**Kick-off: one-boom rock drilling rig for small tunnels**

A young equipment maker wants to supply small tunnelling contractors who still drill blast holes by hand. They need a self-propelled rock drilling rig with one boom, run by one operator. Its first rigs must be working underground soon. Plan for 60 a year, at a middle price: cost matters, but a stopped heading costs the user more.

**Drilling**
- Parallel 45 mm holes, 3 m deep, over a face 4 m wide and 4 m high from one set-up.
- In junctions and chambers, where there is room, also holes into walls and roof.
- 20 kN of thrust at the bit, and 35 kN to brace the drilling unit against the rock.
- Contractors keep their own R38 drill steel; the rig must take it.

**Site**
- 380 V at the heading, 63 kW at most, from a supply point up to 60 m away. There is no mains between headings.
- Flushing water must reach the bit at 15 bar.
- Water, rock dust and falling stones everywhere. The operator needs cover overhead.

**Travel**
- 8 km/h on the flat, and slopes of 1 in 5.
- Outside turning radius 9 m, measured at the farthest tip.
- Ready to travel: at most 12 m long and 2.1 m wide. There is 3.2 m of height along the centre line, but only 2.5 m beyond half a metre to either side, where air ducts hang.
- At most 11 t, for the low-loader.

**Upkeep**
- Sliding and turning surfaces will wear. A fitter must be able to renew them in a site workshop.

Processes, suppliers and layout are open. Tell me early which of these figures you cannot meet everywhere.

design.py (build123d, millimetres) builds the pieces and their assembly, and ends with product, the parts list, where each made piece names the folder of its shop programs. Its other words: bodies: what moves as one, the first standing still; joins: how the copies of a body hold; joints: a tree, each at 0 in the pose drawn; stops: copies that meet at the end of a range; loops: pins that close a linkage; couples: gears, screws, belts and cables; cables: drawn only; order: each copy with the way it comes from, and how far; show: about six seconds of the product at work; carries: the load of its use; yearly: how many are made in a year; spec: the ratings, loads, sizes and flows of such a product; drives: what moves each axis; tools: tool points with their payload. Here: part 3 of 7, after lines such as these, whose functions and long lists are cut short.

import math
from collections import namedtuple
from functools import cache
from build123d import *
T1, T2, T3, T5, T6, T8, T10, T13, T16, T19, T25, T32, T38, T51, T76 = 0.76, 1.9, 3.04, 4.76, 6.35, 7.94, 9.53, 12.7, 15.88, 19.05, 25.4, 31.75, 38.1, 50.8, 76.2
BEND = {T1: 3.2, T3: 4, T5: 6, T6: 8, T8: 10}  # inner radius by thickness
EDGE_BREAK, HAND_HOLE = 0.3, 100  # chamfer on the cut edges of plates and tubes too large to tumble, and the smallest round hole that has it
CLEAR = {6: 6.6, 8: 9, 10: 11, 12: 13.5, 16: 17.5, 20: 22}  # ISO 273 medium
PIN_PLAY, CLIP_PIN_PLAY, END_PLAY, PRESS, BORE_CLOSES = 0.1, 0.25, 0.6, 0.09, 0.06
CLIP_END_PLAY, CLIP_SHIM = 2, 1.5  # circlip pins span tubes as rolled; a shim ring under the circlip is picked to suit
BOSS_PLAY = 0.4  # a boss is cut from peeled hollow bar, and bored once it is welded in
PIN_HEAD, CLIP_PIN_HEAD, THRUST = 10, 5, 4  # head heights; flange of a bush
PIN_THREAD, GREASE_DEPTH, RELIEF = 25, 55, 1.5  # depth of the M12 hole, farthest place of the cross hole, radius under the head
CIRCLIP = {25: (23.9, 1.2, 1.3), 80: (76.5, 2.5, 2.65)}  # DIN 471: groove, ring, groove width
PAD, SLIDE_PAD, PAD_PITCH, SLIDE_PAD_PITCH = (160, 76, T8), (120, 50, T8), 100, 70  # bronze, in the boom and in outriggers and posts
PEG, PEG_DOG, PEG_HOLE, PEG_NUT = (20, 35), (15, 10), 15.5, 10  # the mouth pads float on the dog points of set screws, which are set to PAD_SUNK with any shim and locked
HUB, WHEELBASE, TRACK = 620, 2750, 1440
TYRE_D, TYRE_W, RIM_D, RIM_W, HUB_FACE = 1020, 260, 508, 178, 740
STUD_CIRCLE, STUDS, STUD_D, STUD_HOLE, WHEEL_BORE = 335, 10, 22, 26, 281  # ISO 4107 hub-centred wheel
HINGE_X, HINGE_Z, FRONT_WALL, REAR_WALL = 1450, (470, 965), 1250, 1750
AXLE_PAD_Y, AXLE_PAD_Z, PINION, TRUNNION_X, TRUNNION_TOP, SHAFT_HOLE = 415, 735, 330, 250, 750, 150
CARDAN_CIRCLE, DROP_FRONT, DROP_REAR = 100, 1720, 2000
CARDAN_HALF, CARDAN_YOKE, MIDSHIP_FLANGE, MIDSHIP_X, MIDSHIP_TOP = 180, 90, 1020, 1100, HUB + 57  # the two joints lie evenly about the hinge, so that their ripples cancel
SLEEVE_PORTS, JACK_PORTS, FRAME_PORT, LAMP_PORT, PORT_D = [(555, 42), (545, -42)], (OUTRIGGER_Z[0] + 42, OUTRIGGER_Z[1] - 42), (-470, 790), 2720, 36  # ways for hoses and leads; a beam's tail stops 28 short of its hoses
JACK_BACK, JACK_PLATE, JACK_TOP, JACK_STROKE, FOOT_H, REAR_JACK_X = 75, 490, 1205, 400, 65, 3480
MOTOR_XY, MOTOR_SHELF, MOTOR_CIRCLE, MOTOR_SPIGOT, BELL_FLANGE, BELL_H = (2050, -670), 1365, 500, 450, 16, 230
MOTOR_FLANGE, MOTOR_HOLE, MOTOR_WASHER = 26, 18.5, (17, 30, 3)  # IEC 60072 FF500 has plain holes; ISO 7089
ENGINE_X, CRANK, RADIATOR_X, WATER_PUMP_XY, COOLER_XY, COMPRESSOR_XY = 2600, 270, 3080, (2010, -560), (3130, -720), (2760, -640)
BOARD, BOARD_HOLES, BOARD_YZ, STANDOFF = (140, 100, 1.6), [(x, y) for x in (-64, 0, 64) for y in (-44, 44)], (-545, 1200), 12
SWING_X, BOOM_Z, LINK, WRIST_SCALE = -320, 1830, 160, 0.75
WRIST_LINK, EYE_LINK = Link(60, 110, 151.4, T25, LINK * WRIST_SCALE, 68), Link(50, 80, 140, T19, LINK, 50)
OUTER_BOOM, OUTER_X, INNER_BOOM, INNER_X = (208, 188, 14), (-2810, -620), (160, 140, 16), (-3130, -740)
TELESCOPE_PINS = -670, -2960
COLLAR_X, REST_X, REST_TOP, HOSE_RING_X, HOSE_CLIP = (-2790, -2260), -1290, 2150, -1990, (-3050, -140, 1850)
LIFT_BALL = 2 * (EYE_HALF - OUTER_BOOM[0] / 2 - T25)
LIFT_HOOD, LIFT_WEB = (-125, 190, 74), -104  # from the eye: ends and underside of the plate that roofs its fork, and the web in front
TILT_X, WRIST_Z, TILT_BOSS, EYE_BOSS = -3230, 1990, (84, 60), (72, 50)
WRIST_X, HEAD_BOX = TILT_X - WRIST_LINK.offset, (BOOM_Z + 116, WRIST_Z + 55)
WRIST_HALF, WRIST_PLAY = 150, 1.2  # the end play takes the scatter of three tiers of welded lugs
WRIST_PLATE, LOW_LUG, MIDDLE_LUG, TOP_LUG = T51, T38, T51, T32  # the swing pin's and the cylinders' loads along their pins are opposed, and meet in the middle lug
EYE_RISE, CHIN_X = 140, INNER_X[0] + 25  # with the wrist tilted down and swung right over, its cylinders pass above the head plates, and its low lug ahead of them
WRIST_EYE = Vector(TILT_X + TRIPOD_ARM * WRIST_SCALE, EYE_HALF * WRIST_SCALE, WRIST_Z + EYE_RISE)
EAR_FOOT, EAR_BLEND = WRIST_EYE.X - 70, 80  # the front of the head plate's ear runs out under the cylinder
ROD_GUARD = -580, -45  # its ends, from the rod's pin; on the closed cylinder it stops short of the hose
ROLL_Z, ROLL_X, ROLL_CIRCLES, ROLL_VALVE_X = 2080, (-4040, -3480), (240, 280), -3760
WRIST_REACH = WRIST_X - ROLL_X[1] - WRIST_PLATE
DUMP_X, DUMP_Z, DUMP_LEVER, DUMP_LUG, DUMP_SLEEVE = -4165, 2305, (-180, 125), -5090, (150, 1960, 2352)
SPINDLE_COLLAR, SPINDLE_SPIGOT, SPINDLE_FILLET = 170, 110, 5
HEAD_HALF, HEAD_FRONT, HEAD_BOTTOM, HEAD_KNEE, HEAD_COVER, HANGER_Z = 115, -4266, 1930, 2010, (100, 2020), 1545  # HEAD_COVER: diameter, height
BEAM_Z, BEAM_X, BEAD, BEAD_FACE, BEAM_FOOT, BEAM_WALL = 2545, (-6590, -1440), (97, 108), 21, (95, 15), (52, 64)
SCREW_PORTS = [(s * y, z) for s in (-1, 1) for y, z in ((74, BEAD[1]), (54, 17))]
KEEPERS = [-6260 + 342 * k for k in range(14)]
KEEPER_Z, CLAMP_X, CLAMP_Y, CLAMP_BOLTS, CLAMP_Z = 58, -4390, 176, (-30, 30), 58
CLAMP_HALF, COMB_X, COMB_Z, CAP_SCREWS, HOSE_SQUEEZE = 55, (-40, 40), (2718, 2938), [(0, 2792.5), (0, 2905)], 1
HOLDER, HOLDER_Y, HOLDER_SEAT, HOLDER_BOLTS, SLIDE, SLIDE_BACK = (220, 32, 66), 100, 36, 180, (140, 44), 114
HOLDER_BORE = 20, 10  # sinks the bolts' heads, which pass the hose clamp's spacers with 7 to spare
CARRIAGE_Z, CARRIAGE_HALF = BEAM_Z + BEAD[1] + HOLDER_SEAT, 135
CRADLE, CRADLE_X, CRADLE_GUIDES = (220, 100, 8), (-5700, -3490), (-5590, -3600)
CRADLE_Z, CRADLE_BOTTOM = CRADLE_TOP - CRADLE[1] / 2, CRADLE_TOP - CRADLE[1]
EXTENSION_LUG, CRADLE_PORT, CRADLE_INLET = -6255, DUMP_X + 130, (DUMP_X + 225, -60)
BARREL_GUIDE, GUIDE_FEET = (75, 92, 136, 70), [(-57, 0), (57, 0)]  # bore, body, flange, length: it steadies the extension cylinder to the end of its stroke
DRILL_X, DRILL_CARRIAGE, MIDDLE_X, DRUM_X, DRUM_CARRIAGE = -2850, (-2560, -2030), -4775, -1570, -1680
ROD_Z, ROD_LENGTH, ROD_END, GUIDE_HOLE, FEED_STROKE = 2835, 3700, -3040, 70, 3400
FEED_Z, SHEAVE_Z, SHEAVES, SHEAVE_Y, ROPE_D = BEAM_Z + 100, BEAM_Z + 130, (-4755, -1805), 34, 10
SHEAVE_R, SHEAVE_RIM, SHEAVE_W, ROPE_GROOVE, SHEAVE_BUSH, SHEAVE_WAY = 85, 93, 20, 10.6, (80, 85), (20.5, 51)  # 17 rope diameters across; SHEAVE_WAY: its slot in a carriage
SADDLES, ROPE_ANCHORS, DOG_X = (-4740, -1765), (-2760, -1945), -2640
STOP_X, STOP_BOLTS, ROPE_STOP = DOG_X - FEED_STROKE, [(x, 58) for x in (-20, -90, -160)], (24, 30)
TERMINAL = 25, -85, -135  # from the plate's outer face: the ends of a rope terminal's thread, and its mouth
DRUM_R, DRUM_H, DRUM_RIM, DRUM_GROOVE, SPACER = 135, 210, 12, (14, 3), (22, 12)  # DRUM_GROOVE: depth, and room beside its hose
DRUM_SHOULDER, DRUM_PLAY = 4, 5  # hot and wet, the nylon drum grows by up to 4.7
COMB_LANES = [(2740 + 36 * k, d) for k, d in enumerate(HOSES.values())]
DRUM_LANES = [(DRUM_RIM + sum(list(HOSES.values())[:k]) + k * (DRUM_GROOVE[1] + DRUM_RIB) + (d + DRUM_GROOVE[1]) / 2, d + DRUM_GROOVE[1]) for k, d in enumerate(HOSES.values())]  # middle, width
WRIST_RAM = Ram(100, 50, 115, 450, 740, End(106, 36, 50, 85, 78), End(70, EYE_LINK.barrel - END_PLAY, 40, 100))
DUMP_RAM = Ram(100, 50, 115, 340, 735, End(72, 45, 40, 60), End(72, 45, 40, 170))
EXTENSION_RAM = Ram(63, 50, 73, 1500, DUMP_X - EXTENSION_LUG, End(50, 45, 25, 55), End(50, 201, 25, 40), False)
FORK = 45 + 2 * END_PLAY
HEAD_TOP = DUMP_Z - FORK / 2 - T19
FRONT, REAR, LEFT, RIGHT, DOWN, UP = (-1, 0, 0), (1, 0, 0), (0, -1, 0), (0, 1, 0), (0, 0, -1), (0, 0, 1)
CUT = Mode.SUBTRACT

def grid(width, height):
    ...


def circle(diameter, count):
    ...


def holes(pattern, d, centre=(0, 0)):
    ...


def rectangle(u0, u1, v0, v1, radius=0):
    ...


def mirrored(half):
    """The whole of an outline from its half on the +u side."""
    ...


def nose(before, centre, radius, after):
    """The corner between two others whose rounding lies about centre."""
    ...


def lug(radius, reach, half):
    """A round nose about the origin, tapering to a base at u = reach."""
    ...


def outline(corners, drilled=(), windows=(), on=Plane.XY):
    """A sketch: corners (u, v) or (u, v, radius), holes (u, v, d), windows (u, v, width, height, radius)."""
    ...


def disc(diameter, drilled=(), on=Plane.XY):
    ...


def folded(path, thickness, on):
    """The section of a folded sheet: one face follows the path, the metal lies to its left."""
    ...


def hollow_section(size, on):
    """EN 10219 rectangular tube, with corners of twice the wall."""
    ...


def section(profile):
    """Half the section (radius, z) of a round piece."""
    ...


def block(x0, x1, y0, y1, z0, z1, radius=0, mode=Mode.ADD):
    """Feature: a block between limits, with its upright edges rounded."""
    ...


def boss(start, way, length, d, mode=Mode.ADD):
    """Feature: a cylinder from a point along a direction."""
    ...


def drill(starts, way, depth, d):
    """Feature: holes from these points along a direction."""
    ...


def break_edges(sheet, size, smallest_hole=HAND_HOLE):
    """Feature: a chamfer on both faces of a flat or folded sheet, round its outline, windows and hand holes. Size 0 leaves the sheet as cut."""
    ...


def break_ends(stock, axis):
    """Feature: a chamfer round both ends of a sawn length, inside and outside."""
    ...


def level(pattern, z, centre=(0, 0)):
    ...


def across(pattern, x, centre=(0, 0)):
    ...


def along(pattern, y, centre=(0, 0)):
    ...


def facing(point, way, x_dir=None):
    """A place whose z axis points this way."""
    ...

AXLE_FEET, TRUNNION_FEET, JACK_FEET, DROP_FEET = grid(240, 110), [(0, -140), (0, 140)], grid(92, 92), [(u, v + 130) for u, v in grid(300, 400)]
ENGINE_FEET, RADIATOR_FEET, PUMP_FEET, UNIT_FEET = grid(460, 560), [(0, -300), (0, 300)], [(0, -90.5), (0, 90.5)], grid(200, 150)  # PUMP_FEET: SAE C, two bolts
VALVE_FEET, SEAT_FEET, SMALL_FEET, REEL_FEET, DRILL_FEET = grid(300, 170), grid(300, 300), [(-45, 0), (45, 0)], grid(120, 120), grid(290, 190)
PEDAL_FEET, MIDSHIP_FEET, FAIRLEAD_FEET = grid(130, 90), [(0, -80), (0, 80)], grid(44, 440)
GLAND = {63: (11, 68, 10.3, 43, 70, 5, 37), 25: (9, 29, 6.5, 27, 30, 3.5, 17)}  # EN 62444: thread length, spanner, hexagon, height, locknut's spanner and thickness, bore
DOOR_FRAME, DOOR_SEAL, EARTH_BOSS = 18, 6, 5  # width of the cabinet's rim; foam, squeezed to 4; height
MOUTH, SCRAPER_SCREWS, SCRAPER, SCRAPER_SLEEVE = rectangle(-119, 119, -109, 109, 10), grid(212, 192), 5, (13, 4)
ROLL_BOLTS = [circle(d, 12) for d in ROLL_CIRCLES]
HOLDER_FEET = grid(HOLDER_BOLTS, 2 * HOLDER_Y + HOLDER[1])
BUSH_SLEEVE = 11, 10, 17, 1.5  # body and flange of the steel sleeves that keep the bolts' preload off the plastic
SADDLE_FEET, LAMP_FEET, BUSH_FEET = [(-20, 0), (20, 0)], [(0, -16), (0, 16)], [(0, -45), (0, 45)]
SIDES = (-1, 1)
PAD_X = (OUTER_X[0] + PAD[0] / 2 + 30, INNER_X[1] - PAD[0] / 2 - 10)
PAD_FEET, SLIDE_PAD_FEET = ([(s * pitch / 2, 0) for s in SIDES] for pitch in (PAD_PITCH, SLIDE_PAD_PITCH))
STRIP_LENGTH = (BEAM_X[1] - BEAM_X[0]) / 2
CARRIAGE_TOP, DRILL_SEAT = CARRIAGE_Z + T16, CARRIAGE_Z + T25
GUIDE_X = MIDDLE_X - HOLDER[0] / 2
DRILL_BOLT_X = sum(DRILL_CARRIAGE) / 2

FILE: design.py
def make_lift_lug_roof(edge=EDGE_BREAK):  # lies along the cylinder's thrust, and leads the outer lug's half of it into the boom
    with BuildPart() as part:
        extrude(outline(rectangle(*LIFT_HOOD[:2], -LIFT_BALL / 2, LIFT_BALL / 2)), T25)
        break_edges(part, edge)
    return part.part


def make_lift_lug_web():
    with BuildPart() as part:
        extrude(outline(rectangle(-LIFT_BALL / 2, LIFT_BALL / 2, -30, LIFT_HOOD[2]), on=Plane.YZ), T25)
    return part.part


def make_feed_rest(edge=EDGE_BREAK):
    with BuildPart() as part:
        extrude(outline(mirrored([(60, BOOM_Z + OUTER_BOOM[1] / 2), (45, 2010, 30), (150, REST_TOP - 50), (150, REST_TOP - T10)]), on=Plane.YZ), T10)
        break_edges(part, edge)
    return part.part


def make_feed_rest_top(edge=EDGE_BREAK):
    with BuildPart() as part:
        extrude(outline(rectangle(-65, 65, -160, 160, 20)), T10)
        break_edges(part, edge)
    return part.part


def make_hose_ring():
    with BuildPart() as part:
        extrude(outline(mirrored([(75, 0), (95, -120, 40), (70, -215, 50)]), [(0, -115, 150)], on=Plane.YZ), T13)
    return part.part


# ---------------------------------------------------------------- inner boom and wrist
def make_inner_boom_tube():
    with BuildPart() as part:
        extrude(hollow_section(INNER_BOOM, Plane.YZ.offset(INNER_X[0])), INNER_X[1] - INNER_X[0])
        drill([(TELESCOPE_PINS[1], -INNER_BOOM[0] / 2, 0)], RIGHT, INNER_BOOM[0], 25)
        drill(level(PAD_FEET, -INNER_BOOM[1] / 2, (PAD_X[1], 0)), UP, INNER_BOOM[1], 8)
        drill(along(PAD_FEET, -INNER_BOOM[0] / 2, (PAD_X[1], 0)), RIGHT, INNER_BOOM[0], 8)
        break_ends(part, Axis.X)
    return part.part


def make_inner_boom_cap():
    with BuildPart() as part:
        extrude(outline(rectangle(-INNER_BOOM[0] / 2, INNER_BOOM[0] / 2, -INNER_BOOM[1] / 2, INNER_BOOM[1] / 2 + 10, 8), on=Plane.YZ), T10)
    return part.part


def make_boom_head_plate(edge=EDGE_BREAK):
    tilt, eye, (under, top), chin = (TILT_X, WRIST_Z), (WRIST_EYE.X, WRIST_EYE.Z), HEAD_BOX, (CHIN_X, BOOM_Z - 66)
    with BuildPart() as part:
        corners = [chin, (-2860, BOOM_Z - 66), (-2860, under, 25), (-2100, under, 30), (-2100, top), nose((-2100, top), eye, 56, (EAR_FOOT, top)), (EAR_FOOT, top, EAR_BLEND), (TILT_X + 120, top),
                   nose((TILT_X + 120, top), tilt, 64, chin)]
        extrude(outline(corners, [(*tilt, TILT_BOSS[0] + BOSS_PLAY), (*eye, EYE_BOSS[0] + BOSS_PLAY), (TELESCOPE_PINS[1], BOOM_Z, 25)], on=Plane.XZ), T25)
        break_edges(part, edge)
    return part.part


def make_tilt_boss():
    with BuildPart() as part:
        extrude(disc(TILT_BOSS[0], [(0, 0, TILT_BOSS[1])], Plane.XZ), T25)
    return part.part


def make_eye_boss():
    with BuildPart() as part:
        extrude(disc(EYE_BOSS[0], [(0, 0, EYE_BOSS[1])], Plane.XZ), T25)
    return part.part


def make_boom_head_cover(edge=EDGE_BREAK):
    with BuildPart() as part:
        extrude(outline(rectangle(TILT_X + 130, -2120, -INNER_BOOM[0] / 2, INNER_BOOM[0] / 2), windows=[(PAD_X[0], 0, PAD_PITCH + 46, 46, 20)]), T16)  # way to the pad's screws and nipple
        break_edges(part, edge)
    return part.part


def make_hose_clip():  # open at the top, where the hose is pressed in
    root = -INNER_BOOM[0] / 2 - T25 - HOSE_CLIP[1]
    with BuildPart() as part:
        extrude(outline([(root, -36), (root, 36), (-36, 36, 24), (-36, -36, 24)], [(0, 0, 40)], on=Plane.YZ), T10 / 2, both=True)
        block(-T10, T10, -10, 10, 0, 36, mode=CUT)
    return part.part


def make_wrist_plate(edge=EDGE_BREAK):
    with BuildPart() as part:
        extrude(outline(mirrored([(210, -238, 60), (210, 252, 15)]), on=Plane.YZ), WRIST_PLATE)
        drill(across(ROLL_BOLTS[1], 0), REAR, 36, 16)  # M16 for the actuator
        break_edges(part, edge)
    return part.part


def make_wrist_middle_lug(edge=EDGE_BREAK):
    with BuildPart() as part:
        corners = [(-WRIST_REACH, -200), (52, -200, 50), (52, 200, 50), (-WRIST_REACH, 200)]
        extrude(outline(corners, [(0, 0, WRIST_LINK.pin), *[(0, s * WRIST_HALF, EYE_LINK.pin) for s in SIDES]]), MIDDLE_LUG)
        break_edges(part, edge)
    return part.part


def make_wrist_link_lug(edge=EDGE_BREAK):  # its notch lets the swing pin in
    half = [(-WRIST_REACH, 200), (50, 200, 48), (50, 110, 40), (-50, 45, 20)]
    with BuildPart() as part:
        extrude(outline([(x, -y, *r) for x, y, *r in half] + half[::-1], [(0, s * WRIST_HALF, EYE_LINK.pin) for s in SIDES]), TOP_LUG)
        break_edges(part, edge)
    return part.part


def make_rod_guard(edge=EDGE_BREAK):
    with BuildPart() as part:
        extrude(folded([(66, 45), (66, 82), (-66, 82), (-66, 45)], T3, Plane.YZ.offset(ROD_GUARD[0])), ROD_GUARD[1] - ROD_GUARD[0])
        drill([(-70, s * 16, 82) for s in SIDES], DOWN, T3, CLEAR[8])
        break_edges(part, edge)
    return part.part


# ---------------------------------------------------------------- roll head and cradle
def make_head_flange(edge=EDGE_BREAK):
    with BuildPart() as part:
        extrude(outline([(-140, HEAD_BOTTOM, 110), (140, HEAD_BOTTOM, 110), (140, DUMP_Z + FORK / 2 + T19), (-140, DUMP_Z + FORK / 2 + T19)], holes(ROLL_BOLTS[0], 16, (0, ROLL_Z)), on=Plane.YZ), T25)
        break_edges(part, edge)
    return part.part


def make_head_cheek(edge=EDGE_BREAK):
    with BuildPart() as part:
        extrude(folded([(88, HEAD_BOTTOM + 25), (HEAD_HALF, HEAD_KNEE), (HEAD_HALF, HEAD_TOP)], T6, Plane.YZ), (ROLL_X[0] - T25 - HEAD_FRONT - T10) / 2, both=True)
        break_edges(part, edge)
    return part.part


def make_head_front(edge=EDGE_BREAK):
    with BuildPart() as part:
        extrude(outline(mirrored([(70, HEAD_BOTTOM - 5, 60), (HEAD_HALF + 4, HEAD_KNEE - 20, 90), (HEAD_HALF + 4, HEAD_TOP)]), [(0, sum(DUMP_SLEEVE[1:]) / 2, 24)], on=Plane.YZ), T10)  # way for the grease gun
        break_edges(part, edge)
    return part.part


def make_head_cover():
    with BuildPart() as part:
        extrude(disc(HEAD_COVER[0], on=Plane.YZ), T5)
    return part.part


def make_head_floor():
    with BuildPart() as part:
        extrude(outline(rectangle(HEAD_FRONT + T10 - DUMP_X, ROLL_X[0] - T25 - DUMP_X, T6 - HEAD_HALF, HEAD_HALF - T6), [(0, 0, DUMP_SLEEVE[0] + BOSS_PLAY)]), T19)
    return part.part


def make_dump_lever(edge=EDGE_BREAK):
    back, front = ROLL_X[0] - T25 - DUMP_X, HEAD_FRONT - DUMP_X - 4
    with BuildPart() as part:
        corners = [(back, -HEAD_HALF - 6), (back, HEAD_HALF + 6), (-20, HEAD_HALF + 6), nose((-20, HEAD_HALF + 6), DUMP_LEVER, 42, (front, -40)), (front, -40, 20), (front, -HEAD_HALF - 6, 15)]
        extrude(outline(corners, [(0, 0, DUMP_SLEEVE[0] + BOSS_PLAY), (*DUMP_LEVER, DUMP_RAM.tip.pin)]), T19)
        break_edges(part, edge)
    return part.part


def make_hose_hanger(edge=EDGE_BREAK):
    drop = HEAD_BOTTOM + 32 - HANGER_Z
    with BuildPart() as part:
        with BuildSketch(Plane.YZ):
            Circle(68)
            Rectangle(24, drop, align=(Align.CENTER, Align.MIN))
            Circle(52, mode=CUT)
        extrude(amount=T10)
        break_edges(part, edge)
    return part.part


def make_dump_spindle():  # welded to its pad round the collar and, before the tube goes on, round the spigot's end
    collar, end, r = DUMP_SLEEVE[2] + THRUST, DUMP_SLEEVE[1] - THRUST - END_PLAY, (100 - PIN_PLAY) / 2
    seat, top = CRADLE_BOTTOM - T32, CRADLE_BOTTOM - 12
    with BuildPart() as part:
        revolve(section([(0, end), (r - 2, end), (r, end + 2), (r, collar, SPINDLE_FILLET), (SPINDLE_COLLAR / 2, collar), (SPINDLE_COLLAR / 2, seat),
                         (SPINDLE_SPIGOT / 2, seat), (SPINDLE_SPIGOT / 2, top), (0, top)]), Axis.Z)
        drill(level(circle(56, 4), end), UP, 22, 12)
    return part.part


def make_spindle_washer():
    with BuildPart() as part:
        extrude(disc(132, holes(circle(56, 4), CLEAR[12])), T10)
    return part.part


def make_cradle_tube():
    with BuildPart() as part:
        extrude(hollow_section(CRADLE, Plane.YZ.offset(CRADLE_X[0])), CRADLE_X[1] - CRADLE_X[0])
        drill([(DUMP_X, -CRADLE[0] / 2, 0)], RIGHT, CRADLE[0], 25)
        drill([(CRADLE_PORT, CRADLE[0] / 2, 0)], LEFT, CRADLE[2], 30)  # hose ways
        drill([(*CRADLE_INLET, -CRADLE[1] / 2)], UP, CRADLE[2], PORT_D)
        break_ends(part, Axis.X)
    return part.part


def make_cradle_pad(edge=EDGE_BREAK):
    with BuildPart() as part:
        extrude(outline(rectangle(-180, 180, -98, 98, 30), [(0, 0, SPINDLE_SPIGOT + 0.4)]), T32)
        break_edges(part, edge)
    return part.part


def make_cradle_doubler():  # widens the side wall's seat for the extension's pin
    with BuildPart() as part:
        extrude(outline(rectangle(-205, 65, -32, 32, 10), [(0, 0, EXTENSION_RAM.tip.pin)], on=Plane.XZ), T6)
    return part.part


def make_cradle_end_plate():
    with BuildPart() as part:
        extrude(outline(rectangle(-CRADLE[0] / 2, CRADLE[0] / 2, -CRADLE[1] / 2, CRADLE[1] / 2, 2 * CRADLE[2]), [(0, 0, BARREL_GUIDE[0] + 5), *holes(GUIDE_FEET, 8)], on=Plane.YZ), T16)
    return part.part


def make_barrel_guide():
    bore, body, flange, length = BARREL_GUIDE
    with BuildPart() as part:
        revolve(section([(bore / 2, 0), (flange / 2, 0), (flange / 2, BUSH_SLEEVE[1]), (body / 2, BUSH_SLEEVE[1]), (body / 2, length - 2), (body / 2 - 2, length), (bore / 2, length)]), Axis.Z)
        drill(level(GUIDE_FEET, BUSH_SLEEVE[1]), DOWN, BUSH_SLEEVE[1], BUSH_SLEEVE[0])
    return part.part


def make_cradle_guide_plate():
    with BuildPart() as part:
        extrude(outline(rectangle(-HOLDER[0] / 2, HOLDER[0] / 2, -CARRIAGE_HALF, CARRIAGE_HALF, 6), holes(HOLDER_FEET, 12)), T16)
    return part.part


def make_dump_pad(edge=EDGE_BREAK):  # leads the gussets' load out to the cradle's side walls
    with BuildPart() as part:
        extrude(outline(rectangle(-345, -25, -92, 92, 20)), T19)
        break_edges(part, edge)
    return part.part


def make_dump_gusset():
    top = CRADLE_BOTTOM - T19 - DUMP_Z
    with BuildPart() as part:
        extrude(outline([(-330, top), (-110, -48, 15), (-40, -48), (-40, top)], on=Plane.XZ), T13)
    return part.part


def make_dump_lug():
    with BuildPart() as part:
        extrude(outline([(-110, -48), (-40, -48), nose((-40, -48), (0, 0), 42, (-40, 48)), (-40, 48), (-110, 48)], [(0, 0, DUMP_RAM.base.pin)]), T19)
    return part.part


# ---------------------------------------------------------------- feed
def make_feed_beam():  # extrusion: a channel on a hollow base, foot flanges for the cradle and two beads for the carriages
    (apex, z), (foot, flange), (inner, outer) = BEAD, BEAM_FOOT, BEAM_WALL
    crest, lip = apex - BEAD_FACE, (apex - BEAD_FACE - outer) * math.tan(math.radians(15))
    with BuildPart() as part:
        half = [(foot, 0, 2), (foot, flange, 2), (outer, flange, 6), (outer, z - BEAD_FACE + lip, 1), (crest, z - BEAD_FACE, BEND[T1]), (apex, z, BEND[T1]), (crest, z + BEAD_FACE, BEND[T1]),
                (outer, z + BEAD_FACE - lip), (inner, z + BEAD_FACE - 2 * lip, 2), (inner, 30, 8)]
        extrude(outline(mirrored(half), windows=[(0, 15, 80, 14, 6)], on=Plane.YZ.offset(BEAM_X[0])), BEAM_X[1] - BEAM_X[0])
        drill(across(SCREW_PORTS, BEAM_X[0]), REAR, 26, 12)
        drill(across(SCREW_PORTS, BEAM_X[1]), FRONT, 32, 12)
        drill([(x, -outer, KEEPER_Z) for x in KEEPERS], RIGHT, 2 * outer, 6)
        drill([(CLAMP_X + x, outer, CLAMP_Z) for x in CLAMP_BOLTS], LEFT, outer - inner, 10)
        drill(along(STOP_BOLTS, outer, (STOP_X, 0)), LEFT, outer - inner, CLEAR[12])
        drill([(EXTENSION_LUG + x, y, 0) for x, y in LUG_FEET], UP, flange, 12)
    return part.part


def make_guide_strip():  # in two lengths a side, which the brake can fold
    apex, crest, lip = BEAD[0], BEAD[0] - BEAD_FACE, Vector(-9, 0).rotate(Axis.Z, 15)
    with BuildPart() as part:
        path = [(crest + lip.X, BEAD_FACE + lip.Y), (crest, BEAD_FACE), (apex, 0), (crest, -BEAD_FACE), (crest + lip.X, -BEAD_FACE - lip.Y)]
        extrude(folded(path, T1, Plane.YZ.offset(-STRIP_LENGTH / 2)), STRIP_LENGTH)
    return part.part


def make_strip_keeper():
    with BuildPart() as part:
        extrude(outline(rectangle(-13, 13, -14, 30, 3), [(0, 0, CLEAR[6])], on=Plane.XZ), T5)
    return part.part


def make_slide_holder():
    with BuildPart() as part:
        block(-HOLDER[0] / 2, HOLDER[0] / 2, HOLDER_Y, HOLDER_Y + HOLDER[1], HOLDER_SEAT - HOLDER[2], HOLDER_SEAT)
        with BuildSketch(Plane.XZ.offset(-SLIDE_BACK)):
            Rectangle(SLIDE[0] + 0.4, SLIDE[1] + 0.4)
            with Locations(*grid(SLIDE[0] - 5, SLIDE[1] - 5)):
                Circle(5)  # room for the slide's corners
        extrude(amount=SLIDE_BACK - HOLDER_Y, mode=CUT)
        drill([(s * HOLDER_BOLTS / 2, HOLDER_Y + HOLDER[1] / 2, HOLDER_SEAT) for s in SIDES], DOWN, HOLDER[2], CLEAR[12])
        drill([(s * HOLDER_BOLTS / 2, HOLDER_Y + HOLDER[1] / 2, HOLDER_SEAT - HOLDER[2]) for s in SIDES], UP, HOLDER_BORE[1], HOLDER_BORE[0])
    return part.part

def slide(groove):
    half = SLIDE[1] / 2
    with BuildPart() as part:
        extrude(outline([(SLIDE_BACK, -half), (SLIDE_BACK, half), (groove[0][0], half), *groove, (groove[0][0], -half)], on=Plane.YZ.offset(-SLIDE[0] / 2)), SLIDE[0])
    return part.part


V_ROOT, SLOT_ROOT, SLOT_HALF = BEAD[0] + 1.3, BEAM_FOOT[0] + 0.2, BEAM_FOOT[1] / 2 + 0.2
LUG_FEET = [(x, s * 77) for x in (-95, -50, -5, 40) for s in SIDES]
def make_v_slide(): return slide([(V_ROOT - 17, 17), (V_ROOT, 0), (V_ROOT - 17, -17)])
def make_foot_slide(): return slide([(78, SLOT_HALF), (SLOT_ROOT, SLOT_HALF), (SLOT_ROOT, -SLOT_HALF), (78, -SLOT_HALF)])


def make_extension_base():
    with BuildPart() as part:
        extrude(outline(rectangle(-115, 60, -94, 94, 8), holes(LUG_FEET, CLEAR[12])), T10)
    return part.part


def make_extension_lug():
    top = BEAM_Z - T10 - CRADLE_Z
    with BuildPart() as part:
        extrude(outline([(-105, top), (50, top), nose((50, top), (0, 0), 32, (-105, top))], [(0, 0, 25)], on=Plane.XZ), T16)
    return part.part


def make_front_rod_guide(edge=EDGE_BREAK):
    with BuildPart() as part:
        corners = mirrored([(104, BEAM_Z - 25, 12), (104, BEAM_Z + 175, 30), (58, ROD_Z - 40, 30), (52, ROD_Z + 68, 30)])
        extrude(outline(corners, [(0, ROD_Z, GUIDE_HOLE), *holes(BUSH_FEET, 8, (0, ROD_Z)), (SHEAVE_Y, SHEAVE_Z - SHEAVE_R, CLEAR[16]), *holes(SCREW_PORTS, CLEAR[12], (0, BEAM_Z))], on=Plane.YZ), T25)
        break_edges(part, edge)
    return part.part


def make_stinger_web():
    with BuildPart() as part:
        extrude(outline([(0, 2560), (0, 2775), (-25, 2775), (-55, 2730, 15), (-150, 2730), (-150, 2685), (-60, 2645, 15), (-130, 2612), (-130, 2565), (-40, 2560)], on=Plane.XZ), T25)
    return part.part


def make_stinger():
    with BuildPart() as part:
        revolve(section([(0, 0), (22, 0), (22, 25), (8, 50), (0, 50)]), Axis.Z)
    return part.part


def make_guide_bush():
    seat = GUIDE_HOLE / 2 - 0.1
    with BuildPart() as part:
        revolve(section([(21, -T25), (seat - 1, -T25), (seat, 1 - T25), (seat, 0), (54, 0), (54, 10), (25, 10), (21, 6)]), Axis.Z)
        drill(level(BUSH_FEET, 10), DOWN, 10, BUSH_SLEEVE[0])
    return part.part


def make_feed_end_plate():
    with BuildPart() as part:
        extrude(outline(rectangle(-104, 104, BEAM_Z - 8, CARRIAGE_Z - 4, 12), [(0, FEED_Z, 25), (-SHEAVE_Y, SHEAVE_Z - SHEAVE_R, CLEAR[16]), *holes(SCREW_PORTS, CLEAR[12], (0, BEAM_Z))], on=Plane.YZ), T19)
    return part.part


def carriage_plate(front, rear, guides, drilled, windows=(), nose_edge=(), tail_edge=(), thickness=T16, edge=0):
    """nose_edge, tail_edge: further corners of these two edges, counter-clockwise."""
    left_front, left_rear, right_rear, right_front = rectangle(front, rear, -CARRIAGE_HALF, CARRIAGE_HALF, 8)
    with BuildPart() as part:
        corners = [left_front, left_rear, *tail_edge, right_rear, right_front, *nose_edge]
        extrude(outline(corners, [h for x in guides for h in holes(HOLDER_FEET, 12, (x, 0))] + drilled, windows), thickness)
        break_edges(part, edge)
    return part.part


def make_drill_carriage(edge=EDGE_BREAK):
    front, tip = DRILL_CARRIAGE[0] - 120, ROPE_ANCHORS[0] - 45
    tongue = [(front, 100, 20), (tip, 20, 10), (tip, -88, 10), (front, -115, 10)]  # carries the pull rope's anchor
    return carriage_plate(front, DRILL_CARRIAGE[1] + 124, DRILL_CARRIAGE, holes(DRILL_FEET, 16, (DRILL_BOLT_X, 0)), [(DRILL_BOLT_X, 0, 240, 140, 40)], tongue, thickness=DRILL_SEAT - CARRIAGE_Z, edge=edge)


def make_drill_fence():
    with BuildPart() as part:
        extrude(outline([(-100, 0), (100, 0), (100, 45, 12), (-100, 45, 12)], on=Plane.XZ), T10)
    return part.part


def make_middle_carriage():
    rear, end, (near, far) = MIDDLE_X + 110, SHEAVES[0] - SHEAVE_RIM - 4, SHEAVE_WAY
    return carriage_plate(GUIDE_X, rear, [MIDDLE_X], holes(SADDLE_FEET, CLEAR[12], (SADDLES[0], 0)), tail_edge=[(rear, -far), (end, -far, 8), (end, -near, 8), (rear, -near)])


def make_drum_carriage(edge=EDGE_BREAK):
    front, end, (near, far) = DRUM_CARRIAGE - 120, SHEAVES[1] + SHEAVE_RIM + 4, SHEAVE_WAY
    return carriage_plate(front, BEAM_X[1], [DRUM_CARRIAGE], [(DRUM_X, 0, 40.2), *holes(SADDLE_FEET, CLEAR[12], (SADDLES[1], 0))], nose_edge=[(front, far), (end, far, 8), (end, near, 8), (front, near)], edge=edge)


def make_rope_anchor():  # a made-up rope is laid in between two of these, and its stop drawn under their lips; the heel runs on under the drill
    low, high = (SHEAVE_Z + SHEAVE_R + s * (ROPE_STOP[0] + 1) / 2 for s in SIDES)
    with BuildPart() as part:
        extrude(outline([(-90, DRILL_SEAT), (35, DRILL_SEAT), (35, high + 6, 20), (-6, high + 6), (-6, high), (0, high), (0, low), (-25, low - 15), (-90, DRILL_SEAT + 8)], on=Plane.XZ), T13)
    return part.part


def make_stop_dog():
    with BuildPart() as part:
        extrude(outline(rectangle(0, 50, FEED_Z + 22, CARRIAGE_Z), on=Plane.XZ.offset(2 - BEAM_WALL[0])), T16)
    return part.part


def make_carriage_stop():
    with BuildPart() as part:
        extrude(outline([(-180, 40, 5), (0, 40), (0, 138), (-70, 138, 5), (-180, 76, 5)], holes(STOP_BOLTS, 12), on=Plane.XZ), T13)
    return part.part


def make_middle_rod_guide():
    with BuildPart() as part:
        extrude(outline(mirrored([(85, CARRIAGE_TOP), (58, ROD_Z - 40, 30), (52, ROD_Z + 72, 30)]), [(0, ROD_Z, GUIDE_HOLE), *holes(BUSH_FEET, 8, (0, ROD_Z))], on=Plane.YZ), T25)
    return part.part


def make_guide_gusset():
    with BuildPart() as part:
        extrude(outline([(0, 0), (95, 0), (95, 15), (15, 95), (0, 95)], on=Plane.XZ), T10)
    return part.part


def make_rope_sheave():  # its rim runs 7 over the channel's floor, which keeps the rope in
    with BuildPart() as part:
        revolve(section(rectangle(SHEAVE_BUSH[1] / 2, SHEAVE_RIM, -SHEAVE_W / 2, SHEAVE_W / 2)), Axis.Z)
        with BuildSketch(Plane.XZ):
            with Locations((SHEAVE_R + (ROPE_GROOVE - ROPE_D) / 2 + ROPE_D, 0)):
                SlotCenterToCenter(2 * ROPE_D, ROPE_GROOVE)
        revolve(axis=Axis.Z, mode=CUT)
    return part.part


def make_drum_axle():
    top = DRUM_SHOULDER + DRUM_H + DRUM_PLAY
    with BuildPart() as part:
        revolve(section([(0, 1 - T16), (20, 1 - T16), (20, 0), (30, 0), (30, DRUM_SHOULDER), (17.4, DRUM_SHOULDER), (17.4, top - 1), (16.4, top), (0, top)]), Axis.Z)
        drill([(0, 0, top)], DOWN, PIN_THREAD, 12)  # M12 for the end washer
    return part.part


def make_hose_drum():
    rim = DRUM_R + DRUM_GROOVE[0]
    with BuildPart() as part:
        revolve(section(rectangle(17.75, rim, 0, DRUM_H)), Axis.Z)
        for z, width in DRUM_LANES:
            revolve(section(rectangle(DRUM_R, rim, z - width / 2, z + width / 2)), Axis.Z, mode=CUT)
    return part.part


def make_hose_post():
    with BuildPart() as part:
        extrude(outline([(-100, CARRIAGE_TOP), (-100, CARRIAGE_TOP + 16), (-170, CARRIAGE_TOP + 16, 6), (-170, 2970, 8), (-205, 2970, 8), (-205, CARRIAGE_TOP, 15)], on=Plane.YZ), T19)
    return part.part


def make_hose_clamp_plate(edge=EDGE_BREAK):
    drilled = holes([(x, 0) for x in CLAMP_BOLTS], CLEAR[10], (0, BEAM_Z + CLAMP_Z)) + holes(CAP_SCREWS, CLEAR[8])
    with BuildPart() as part:
        extrude(outline(rectangle(-CLAMP_HALF, CLAMP_HALF, BEAM_Z + CLAMP_Z - 18, COMB_Z[1], 5), drilled, on=Plane.XZ), T6)
        break_edges(part, edge)
    return part.part


def make_hose_comb():  # made-up hoses are laid into its open slots, which are shallower than they by HOSE_SQUEEZE
    with BuildPart() as part:
        extrude(outline(rectangle(DRUM_R, CLAMP_Y, *COMB_Z), on=Plane.YZ), T19)
        with BuildSketch(Plane.YZ):
            for z, d in COMB_LANES:
                with Locations((DRUM_R - HOSE_SQUEEZE, z)):
                    SlotOverall(2 * d, d)
        extrude(amount=T19, mode=CUT)
    return part.part


def make_hose_clamp_cap():  # drawn down on the combs, it squeezes all six hoses
    with BuildPart() as part:
        extrude(outline(rectangle(-CLAMP_HALF, CLAMP_HALF, *COMB_Z, 5), holes(CAP_SCREWS, 8), on=Plane.XZ), T8)
    return part.part


def make_clamp_spacer():
    with BuildPart() as part:
        extrude(disc(SPACER[0], [(0, 0, SPACER[1])]), CLAMP_Y - BEAM_WALL[1])
    return part.part


# ---------------------------------------------------------------- bought: fasteners
HEX = {6: (10, 4), 8: (13, 5.3), 10: (16, 6.4), 12: (18, 7.5), 16: (24, 10), 20: (30, 12.5), 24: (36, 15)}  # ISO 4017: across flats, head
NUT = {8: (13, 6.8), 16: (24, 14.8), 20: (30, 18), 24: (36, 21.5)}  # ISO 4032


def hexagon(flats, on=Plane.XY):
    with BuildSketch(on) as sketch:
        RegularPolygon(flats / 2, 6, major_radius=False)
    return sketch.sketch


def bolt(d, length):
    with BuildPart() as part:
        extrude(hexagon(HEX[d][0]), HEX[d][1])
        boss((0, 0, 0), DOWN, length, d)
    return part.part


def cap_screw(d, length):
    with BuildPart() as part:
        boss((0, 0, 0), UP, d, {3: 5.5, 6: 10, 12: 18}[d])
        boss((0, 0, 0), DOWN, length, d)
        extrude(hexagon(d * 5 / 6, Plane.XY.offset(d)), -d * 0.55, mode=CUT)
    return part.part


def sunk_screw(length):
    with BuildPart() as part:
        revolve(section([(0, -length), (4, -length), (4, -4.96), (8.96, 0), (0, 0)]), Axis.Z)
        extrude(hexagon(5), -3, mode=CUT)
    return part.part


def nut(d):
    with BuildPart() as part:
        extrude(hexagon(NUT[d][0]), NUT[d][1])
        drill([(0, 0, 0)], UP, NUT[d][1], d)
    return part.part


def make_pad_bolt():  # from its tip
    with BuildPart() as part:
        boss((0, 0, 0), UP, PEG_DOG[1], PEG_DOG[0])
        boss((0, 0, PEG_DOG[1]), UP, PEG[1] - PEG_DOG[1], PEG[0])
        extrude(hexagon(10, Plane.XY.offset(PEG[1])), -10, mode=CUT)
    return part.part


def make_pad_nut():
    with BuildPart() as part:
        extrude(hexagon(NUT[PEG[0]][0]), PEG_NUT)
        drill([(0, 0, 0)], UP, PEG_NUT, PEG[0])
    return part.part


def make_motor_washer():
    with BuildPart() as part:
        extrude(disc(MOTOR_WASHER[1], [(0, 0, MOTOR_WASHER[0])]), MOTOR_WASHER[2])
    return part.part


def make_wheel_nut():
    with BuildPart() as part:
        boss((0, 0, 0), UP, 7, 46)
        extrude(hexagon(32), 27)
        drill([(0, 0, 0)], UP, 27, STUD_D)
    return part.part


def make_shim_ring():
    with BuildPart() as part:
        extrude(disc(35, [(0, 0, 25)]), -CLIP_SHIM)
    return part.part


def circlip(d):
    with BuildPart() as part:
        extrude(disc(CIRCLIP[d][0] + d / 4, [(0, 0, CIRCLIP[d][0])]), CIRCLIP[d][1])
        block(-2, 2, -d, 0, 0, CIRCLIP[d][1], mode=CUT)
    return part.part


def weld_nut(d):  # closed at its far end
    with BuildPart() as part:
        boss((0, 0, 0), UP, d + 8, d + 6)
        boss((0, 0, 0), UP, 1.5, d + 14)
        drill([(0, 0, 0)], UP, d + 6, d)
    return part.part


def make_standoff():
    with BuildPart() as part:
        extrude(hexagon(5.5), STANDOFF)
        boss((0, 0, 0), DOWN, 6, 3)
        drill([(0, 0, STANDOFF)], DOWN, 7, 3)
    return part.part


def gland(d):
    thread, spanner, body, height, _, _, bore = GLAND[d]
    with BuildPart() as part:
        revolve(section([(0, -thread), (d / 2, -thread), (d / 2, 0), (0.45 * spanner, 0), (0.45 * spanner, height, d / 10), (0, height)]), Axis.Z)
        extrude(hexagon(spanner), body)
        extrude(hexagon(spanner, Plane.XY.offset(height / 2)), body)
        drill([(0, 0, height)], DOWN, height + thread, bore)
    return part.part


def gland_nut(d):
    spanner, thickness = GLAND[d][4:6]
    with BuildPart() as part:
        extrude(hexagon(spanner), thickness)
        drill([(0, 0, 0)], UP, thickness, d)
    return part.part


def make_earth_stud():  # its boss stays free of paint
    with BuildPart() as part:
        boss((0, 0, 0), UP, EARTH_BOSS, 22)
        boss((0, 0, EARTH_BOSS), UP, 11, 8)
    return part.part


def make_earth_lug():
    with BuildPart() as part:
        extrude(outline(rectangle(-8.5, 16, -8.5, 8.5, 4), [(0, 0, 8.4)]), 2)
        boss((14.5, 0, 5.6), REAR, 17, 11)
    return part.part


def make_bush_sleeve():
    d, length, flange, thick = BUSH_SLEEVE
    with BuildPart() as part:
        revolve(section([(4.2, 0), (d / 2, 0), (d / 2, length), (flange / 2, length), (flange / 2, length + thick), (4.2, length + thick)]), Axis.Z)
    return part.part


def make_scraper_sleeve():
    with BuildPart() as part:
        extrude(disc(SCRAPER_SLEEVE[0], [(0, 0, 8.4)]), SCRAPER_SLEEVE[1])
    return part.part


def make_sheave_bush():
    with BuildPart() as part:
        extrude(disc(SHEAVE_BUSH[1] + 0.06, [(0, 0, SHEAVE_BUSH[0] + 0.06)]), SHEAVE_W / 2, both=True)
    return part.part


def make_rope_terminal():  # drawn up by its outer nut, and locked by the inner one
    with BuildPart() as part:
        boss((0, 0, TERMINAL[0]), DOWN, TERMINAL[0] - TERMINAL[1], 16)
        extrude(hexagon(18, Plane.XY.offset(TERMINAL[1])), -15)  # for a spanner
        boss((0, 0, TERMINAL[1]), DOWN, TERMINAL[1] - TERMINAL[2], 17)
    return part.part


def make_rope_stop():
    with BuildPart() as part:
        extrude(disc(ROPE_STOP[0], [(0, 0, ROPE_D)]), ROPE_STOP[1])
    return part.part


# ---------------------------------------------------------------- bought: hydraulic cylinders
def eye(end, x, way, stem):
    """Feature: a cylinder's eye at x, with its neck along way."""
    half = min(end.width, stem) / 2
    boss((x, -end.width / 2, 0), RIGHT, end.width, end.eye)
    block(*sorted((x, x + way * (end.neck + 1))), -half, half, -0.35 * end.eye, 0.35 * end.eye)
    drill([(x, -end.width / 2, 0)], RIGHT, end.width, end.pin)
    if end.ball:
        with Locations(facing((x, 0, 0), RIGHT)):
            Sphere(end.ball / 2 + 0.04, mode=CUT)


def barrel_length(ram):
    return ram.closed - ram.base.neck - ram.tip.neck - ram.bare


def ram_barrel(ram):
    back, front, r = ram.base.neck, ram.base.neck + barrel_length(ram), ram.tube / 2
    with BuildPart() as part:
        boss((back, 0, 0), REAR, front - back, ram.tube)
        chamfer(part.edges().filter_by(GeomType.CIRCLE), 2)
        if ram.ports:  # load-holding valve, and the pipe to the rod side
            block(back + 8, back + 90, -30, 30, 0, r + 19, 5)
            block(front - 50, front - 20, -15, 15, 0, r + 17, 5)
            boss((back + 80, 0, r + 9), REAR, front - back - 120, 12)
        drill([(back + 20, 0, 0)], REAR, ram.bore / 2 + ram.stroke, ram.bore)
        drill([(back + 20, 0, 0)], REAR, front - back, ram.rod + 0.1)
        eye(ram.base, 0, 1, 0.8 * ram.tube)
    return part.part


def ram_rod(ram):
    tail = ram.base.neck + 20
    with BuildPart() as part:
        boss((tail, 0, 0), REAR, ram.bore / 2, ram.bore - 0.1)
        boss((tail, 0, 0), REAR, ram.closed - ram.tip.neck - tail, ram.rod)
        eye(ram.tip, ram.closed, -1, 0.7 * ram.rod)
        if ram == WRIST_RAM:  # seat of the rod guard
            block(ram.closed - 92, ram.closed - 48, -28, 28, 0, 82 - T3, 5)
            drill([(ram.closed - 70, s * 16, 82 - T3) for s in SIDES], DOWN, 18, 8)
    return part.part


def ball(end, width):
    with BuildPart() as part:
        Sphere(end.ball / 2)
        Box(end.ball, end.ball, width, mode=Mode.INTERSECT)
        boss((0, 0, -width / 2), UP, width, end.pin + 9)
        drill([(0, 0, -width)], UP, 2 * width, end.pin)
    return part.part


def make_jack_barrel():
    with BuildPart() as part:
        block(-62, 62, -62, 62, JACK_PLATE - 20, JACK_PLATE, 14)
        boss((0, 0, JACK_PLATE), UP, JACK_TOP - JACK_PLATE - 10, 95)
        drill([(0, 0, JACK_PLATE + 120)], UP, JACK_STROKE + 50, 80)
        drill([(0, 0, JACK_PLATE - 20)], UP, 150, 63.1)
        drill(level(JACK_FEET, JACK_PLATE), DOWN, 20, CLEAR[12])
    return part.part


def make_jack_rod():
    with BuildPart() as part:
        boss((0, 0, FOOT_H), UP, JACK_PLATE + 120 - FOOT_H, 63)
        boss((0, 0, JACK_PLATE + 120), UP, 50, 79.9)
        boss((0, 0, FOOT_H), DOWN, 28, 24)
    return part.part


def make_feed_cylinder_barrel():
    (front, rear), top, rise, (groove, _, width) = SHEAVES, CARRIAGE_Z - FEED_Z, SHEAVE_Z - FEED_Z, CIRCLIP[SHEAVE_BUSH[0]]
    clear, root, seat = SHEAVE_RIM + 5, SHEAVE_Y - SHEAVE_W / 2 - 2, SHEAVE_Y + SHEAVE_W / 2 + 0.3
    with BuildPart() as part:
        boss((front + clear, 0, 0), REAR, rear - front - 2 * clear, 73)
        block(front - 50, front + clear + 5, -root, root, -34, top - 4)
        block(rear - clear - 5, rear + 80, -root, root, -34, top - 4)
        for x, s in zip(SHEAVES, SIDES):  # journals of the sheaves
            boss((x, s * root, rise), (0, s, 0), 1.7, 92)
            boss((x, s * root, rise), (0, s, 0), seat - root, SHEAVE_BUSH[0] - PIN_PLAY)
            boss((x, s * seat, rise), (0, s, 0), width, groove)
            boss((x, s * (seat + width), rise), (0, s, 0), 3, SHEAVE_BUSH[0] - PIN_PLAY)
        for x in SADDLES:
            block(x - 34, x + 34, -18, 18, 0, top)
            drill(level(SADDLE_FEET, top, (x, 0)), DOWN, 22, 12)
        drill([(rear - 140, 0, 0)], FRONT, FEED_STROKE / 2 + 40, 63)
        drill([(rear + 80, 0, 0)], FRONT, 221, 40.1)
    return part.part


def make_feed_cylinder_rod():
    piston = SHEAVES[1] - 180 - FEED_STROKE / 2
    with BuildPart() as part:
        boss((piston, 0, 0), REAR, 40, 62.9)
        boss((piston, 0, 0), REAR, BEAM_X[1] - piston, 40)
        boss((BEAM_X[1], 0, 0), REAR, 46, 24)
    return part.part


# ---------------------------------------------------------------- bought: axles, wheels and driveline
def shaft(start, way, length, collar, play=0.0):
    """Feature: a 50 mm shaft with a thrust collar at that distance, or with play the room for it."""
    mode = CUT if play else Mode.ADD
    boss(start, way, length, 50 + play, mode)
    boss(Vector(start) + Vector(way) * (collar - play), way, 20 + 2 * play, 70 + play, mode)


def cardan_flange(x, way, thickness, hole):
    """Feature: a flange whose face lies at x."""
    boss((x, 0, 0), way, thickness, 130)
    drill(across(circle(CARDAN_CIRCLE, 4), x), way, thickness, hole)


def make_axle_housing():
    pad = AXLE_PAD_Z - HUB
    with BuildPart() as part:
        with Locations(Rot(90, 0, 0)):
            Sphere(170)
        boss((0, -560, 0), RIGHT, 1120, 150)
        boss((-300, 0, 0), REAR, 600, 150)
        boss((40.5 - TRUNNION_X, 0, 0), REAR, 2 * TRUNNION_X - 81, 180)
        for s in SIDES:
            boss((0, s * 560, 0), (0, s, 0), 152, 330)  # brake and hub carrier
            block(-55, 55, s * AXLE_PAD_Y - 70, s * AXLE_PAD_Y + 70, 0, pad - 30)
            block(-150, 150, s * AXLE_PAD_Y - 85, s * AXLE_PAD_Y + 85, pad - 30, pad, 10)
            drill(level(AXLE_FEET, pad, (0, s * AXLE_PAD_Y)), DOWN, 30, CLEAR[20])
            shaft((0, 0, 0), (0, s, 0), 720, 600, 0.1)
        shaft((0, 0, 0), REAR, 310, 200, 0.1)
    return part.part


def make_axle_pinion():
    with BuildPart() as part:
        shaft((26, 0, 0), REAR, PINION - 36, 174)
        cardan_flange(PINION, FRONT, 14, 12)
    return part.part


def make_axle_hub():
    with BuildPart() as part:
        shaft((0, 0, 0.5), UP, 720, 599.5)
        revolve(section([(0, 714), (190, 714), (190, HUB_FACE), (WHEEL_BORE / 2 - 0.2, HUB_FACE), (WHEEL_BORE / 2 - 0.2, HUB_FACE + 14), (135, HUB_FACE + 18), (135, 815, 14), (100, 822), (96, 838, 8), (0, 840)]), Axis.Z)
        for p in level(circle(STUD_CIRCLE, STUDS), HUB_FACE):
            boss(p, UP, 45, STUD_D)
    return part.part


def make_trunnion_block():
    top = TRUNNION_TOP - HUB
    with BuildPart() as part:
        extrude(outline(mirrored([(170, top), (170, top - 30), (105, top - 30), (105, -105, 90)]), [(0, 0, 150.15)], on=Plane.YZ), 40, both=True)
        drill(level(TRUNNION_FEET, top), DOWN, 30, CLEAR[20])
    return part.part


def make_rim():
    inner, outer, seat = TRACK / 2 - RIM_W / 2, TRACK / 2 + RIM_W / 2, RIM_D / 2
    with BuildPart() as part:
        revolve(section([(WHEEL_BORE / 2, HUB_FACE), (seat - 10, HUB_FACE), (seat - 10, inner - 10), (283, inner - 10), (283, inner), (seat, inner), (seat, outer), (283, outer), (283, outer + 12, 5),
                         (seat - 12, outer + 12, 10), (seat - 26, HUB_FACE + 12, 15), (WHEEL_BORE / 2, HUB_FACE + 12)]), Axis.Z)
        drill(level(circle(STUD_CIRCLE, STUDS), HUB_FACE), UP, 12, STUD_HOLE)
    return part.part


def make_tyre():
    mid, r, half = TRACK / 2, TYRE_D / 2, TYRE_W / 2
    wall = [(RIM_D / 2, RIM_W / 2), (287, RIM_W / 2), (310, half - 10), (400, half + 2, 300), (r - 4, half - 10, 34)]
    with BuildPart() as part:
        revolve(section([(u, mid + v, *c) for u, v, *c in wall] + [(r, mid)] + [(u, mid - v, *c) for u, v, *c in reversed(wall)]), Axis.Z)
        with Locations(*[Rot(0, 0, 9 * k) * Pos(r, 0, mid + (-1) ** k * 85) for k in range(40)]):
            Box(44, 42, 130, mode=CUT)
    return part.part


def make_travel_drive_case():
    with BuildPart() as part:
        extrude(outline(rectangle(-178, 178, -98, 358, 25), holes(DROP_FEET, CLEAR[16]), on=Plane.YZ), 20)
        extrude(outline(rectangle(-110, 110, -95, 375, 90), on=Plane.YZ.offset(20)), 170)
        boss((190, 0, 270), REAR, 230, 190)
        block(420, 490, -80, 80, 190, 350, 12)
        shaft((0, 0, 0), REAR, 190, 80, 0.1)
    return part.part


def make_travel_drive_shaft():
    front, rear = DROP_FRONT - REAR_WALL - T19, DROP_REAR - REAR_WALL - T19
    with BuildPart() as part:
        shaft((front + 10, 0, 0), REAR, rear - front - 20, 70 - front)
        cardan_flange(front, REAR, 14, 12)
        cardan_flange(rear, FRONT, 14, 12)
    return part.part


def yoke(way, ear, x=0):
    """Feature: the fork of a universal joint at x; its shaft leaves along way."""
    plane = Plane(origin=(x, 0, 0), x_dir=way, z_dir=ear)
    for z in (-48, 34):
        extrude(outline(lug(19, 62, 22), [(0, 0, 22.1)], on=plane.offset(z)), 14)
    extrude(outline(rectangle(60, 78, -22, 22), on=plane), 48, both=True)


def cross(x, journal):
    """Feature: the cross of a universal joint."""
    boss((x, 0, -48), UP, 96, journal)
    boss((x, -48, 0), RIGHT, 96, journal)
    block(x - 14, x + 14, -15, 15, -33.8, 33.8)
    block(x - 14, x + 14, -33.8, 33.8, -15, 15)


def make_cardan_yoke():
    with BuildPart() as part:
        boss((70, 0, 0), REAR, CARDAN_YOKE - 75, 56)
        yoke(REAR, UP)
        cardan_flange(CARDAN_YOKE, FRONT, 10, CLEAR[12])
    return part.part


def make_cardan_cross():
    with BuildPart() as part:
        cross(0, 22)
    return part.part


def make_cardan_sleeve():
    with BuildPart() as part:
        boss((-70, 0, 0), FRONT, 160, 64)
        yoke(FRONT, RIGHT)
        extrude(hexagon(40.1, Plane.YZ.offset(-230)), 145, mode=CUT)
    return part.part


def make_cardan_slip_shaft():
    with BuildPart() as part:
        extrude(hexagon(40, Plane.YZ.offset(70)), 180)
        yoke(REAR, RIGHT)
    return part.part


def make_midship_shaft():
    flange, bearing = (x - HINGE_X + CARDAN_HALF for x in (MIDSHIP_FLANGE, MIDSHIP_X))
    with BuildPart() as part:
        shaft((flange + 10, 0, 0), REAR, -flange - 80, bearing - flange - 20)
        yoke(FRONT, UP)
        cardan_flange(flange, REAR, 14, 12)
    return part.part


def make_midship_bearing():
    top = MIDSHIP_TOP - HUB
    with BuildPart() as part:
        extrude(outline(mirrored([(103, top), (103, top - 20), (56, top - 20), (56, -56, 50)]), on=Plane.YZ), 28, both=True)
        shaft((-30, 0, 0), REAR, 60, 20, 0.1)
        drill(level(MIDSHIP_FEET, top), DOWN, 20, CLEAR[16])
    return part.part


def axle_shaft(length):
    with BuildPart() as part:
        boss((CARDAN_YOKE + 70, 0, 0), REAR, length - 2 * CARDAN_YOKE - 140, 48)
        boss((CARDAN_YOKE + 70, 0, 0), REAR, length - 2 * CARDAN_YOKE - 175, 64)
        for x, out, way in ((CARDAN_YOKE, FRONT, REAR), (length - CARDAN_YOKE, REAR, FRONT)):
            yoke(way, RIGHT, x)
            cross(x, 23)
            yoke(out, UP, x)
            boss((x + 70 * out[0], 0, 0), out, CARDAN_YOKE - 75, 56)
            cardan_flange(x + CARDAN_YOKE * out[0], way, 10, CLEAR[12])
    return part.part


def make_front_cardan_shaft(): return axle_shaft(MIDSHIP_FLANGE - PINION)
def make_rear_cardan_shaft(): return axle_shaft(WHEELBASE - PINION - DROP_REAR)


# ---------------------------------------------------------------- bought: power units
def foot_plate(feet, thickness, d):
    """Feature: the plate that a unit stands on, with its bolt holes."""
    x, y = (max(p[k] for p in feet) + 2 * d for k in (0, 1))
    extrude(outline(rectangle(-x, x, -y, y, d), holes(feet, CLEAR[d])), thickness)


def pump_flange():
    """Feature: SAE C two-bolt flange with its 127 pilot."""
    extrude(outline(rectangle(-72, 72, -112, 112, 55), holes(PUMP_FEET, CLEAR[16])), 20)
    boss((0, 0, 0), DOWN, 10, 126.9)
    boss((0, 0, 20), UP, 60, 130)


def make_pump_shaft():
    with BuildPart() as part:
        shaft((0, 0, -10), UP, 180, 100)
        extrude(hexagon(30), -70)
    return part.part


def make_crankshaft():  # with flywheel and splined hub
    with BuildPart() as part:
        boss((-386, 0, CRANK), REAR, 26, 100)
        boss((-360, 0, CRANK), REAR, 50, 360)
        shaft((-310, 0, CRANK), REAR, 590, 300)
        extrude(hexagon(30.1, Plane(facing((-400, 0, CRANK), FRONT, UP))), -75, mode=CUT)
    return part.part


def make_motor_rotor():
    with BuildPart() as part:
        boss((0, 0, BELL_FLANGE - 140), UP, 200, 65)
        block(25, 36.5, -9, 9, BELL_FLANGE - 135, BELL_FLANGE - 15)  # key
        shaft((0, 0, 70), UP, 520, 480)
        boss((0, 0, 150), UP, 300, 260)
    return part.part


def make_diesel_engine():
    with BuildPart() as part:
        block(-300, 300, -170, 170, 140, 520, 25)
        block(-260, 260, -140, 140, 30, 140, 40)  # sump
        block(-290, 290, -120, 120, 520, 670, 30)  # head and rocker cover
        boss((-400, 0, CRANK), REAR, 110, 440)  # flywheel housing
        for x, y in ENGINE_FEET:
            block(x - 45, x + 45, *sorted((y * 1.15, y * 0.55)), 0, 20, 10)
            block(x - 40, x + 40, *sorted((y * 0.75, y * 0.55)), 20, 220)
        drill(level(ENGINE_FEET, 0), UP, 20, CLEAR[16])
        for s in SIDES:
            boss((-250, s * 160, 560), REAR, 500, 100)  # manifolds
        boss((120, 220, 400), REAR, 180, 140)  # alternator
        boss((-60, -215, 260), UP, 200, 110)  # filter
        boss((-280, -130, 765), REAR, 460, 210)  # air cleaner
        boss((-280, 130, 770), REAR, 560, 220)  # exhaust purifier
        boss((300, 0, 430), REAR, 60, 120)
        boss((360, 0, 430), REAR, 45, 500)  # fan
        drill([(-400, 0, CRANK)], REAR, 12, 127)
        drill([(-400, 0, CRANK)], REAR, 40, 104)
        drill([(-362, 0, CRANK)], REAR, 54, 364)
        shaft((-310, 0, CRANK), REAR, 592, 300, 0.1)
        drill([(-400, y, CRANK) for _, y in PUMP_FEET], REAR, 30, 16)
    return part.part


def make_travel_pump():
    with BuildPart() as part:
        pump_flange()
        block(-105, 105, -100, 100, 80, 260, 25)
        boss((0, 0, 260), UP, 60, 120)
        shaft((0, 0, -10), UP, 182, 100, 0.1)
    return part.part


def make_radiator():
    with BuildPart() as part:
        foot_plate(RADIATOR_FEET, 12, 12)
        block(-24, 24, -240, 240, 12, 90)
        block(-50, 50, -340, 340, 90, 860, 12)
        block(40, 85, -280, 280, 420, 720, 8)  # oil core, in the fan's draught
        boss((0, 0, 860), UP, 30, 60)
    return part.part


def make_electric_motor():  # IEC 250M, flange FF500
    z = BELL_FLANGE
    with BuildPart() as part:
        revolve(section([(0, z), (210, z), (210, z - 5), (MOTOR_SPIGOT / 2, z - 5), (MOTOR_SPIGOT / 2, z), (275, z), (275, z + 26), (222, z + 30), (222, 590), (246, 590), (246, 625, 20), (190, 720, 40), (165, 730), (165, 760), (188, 760), (184, 812, 30), (0, 818)]), Axis.Z)
        with BuildSketch(Plane.XY.offset(z + 26)):
            with PolarLocations(232, 32):
                Rectangle(36, 16)
        extrude(amount=565 - z)
        drill(level(circle(MOTOR_CIRCLE, 8), z + MOTOR_FLANGE), UP, 110, 52)  # the fins leave room for the nuts
        extrude(outline(rectangle(215, 330, -90, 90, 15), on=Plane.XY.offset(100).rotated((0, 0, -20))), 170)  # terminal box
        drill([(0, 0, z)], UP, 62, 65.1)
        shaft((0, 0, 70), UP, 522, 480, 0.1)
        drill([(0, 0, 140)], UP, 320, 262)
        drill(level(circle(MOTOR_CIRCLE, 8), z), UP, MOTOR_FLANGE, MOTOR_HOLE)
    return part.part
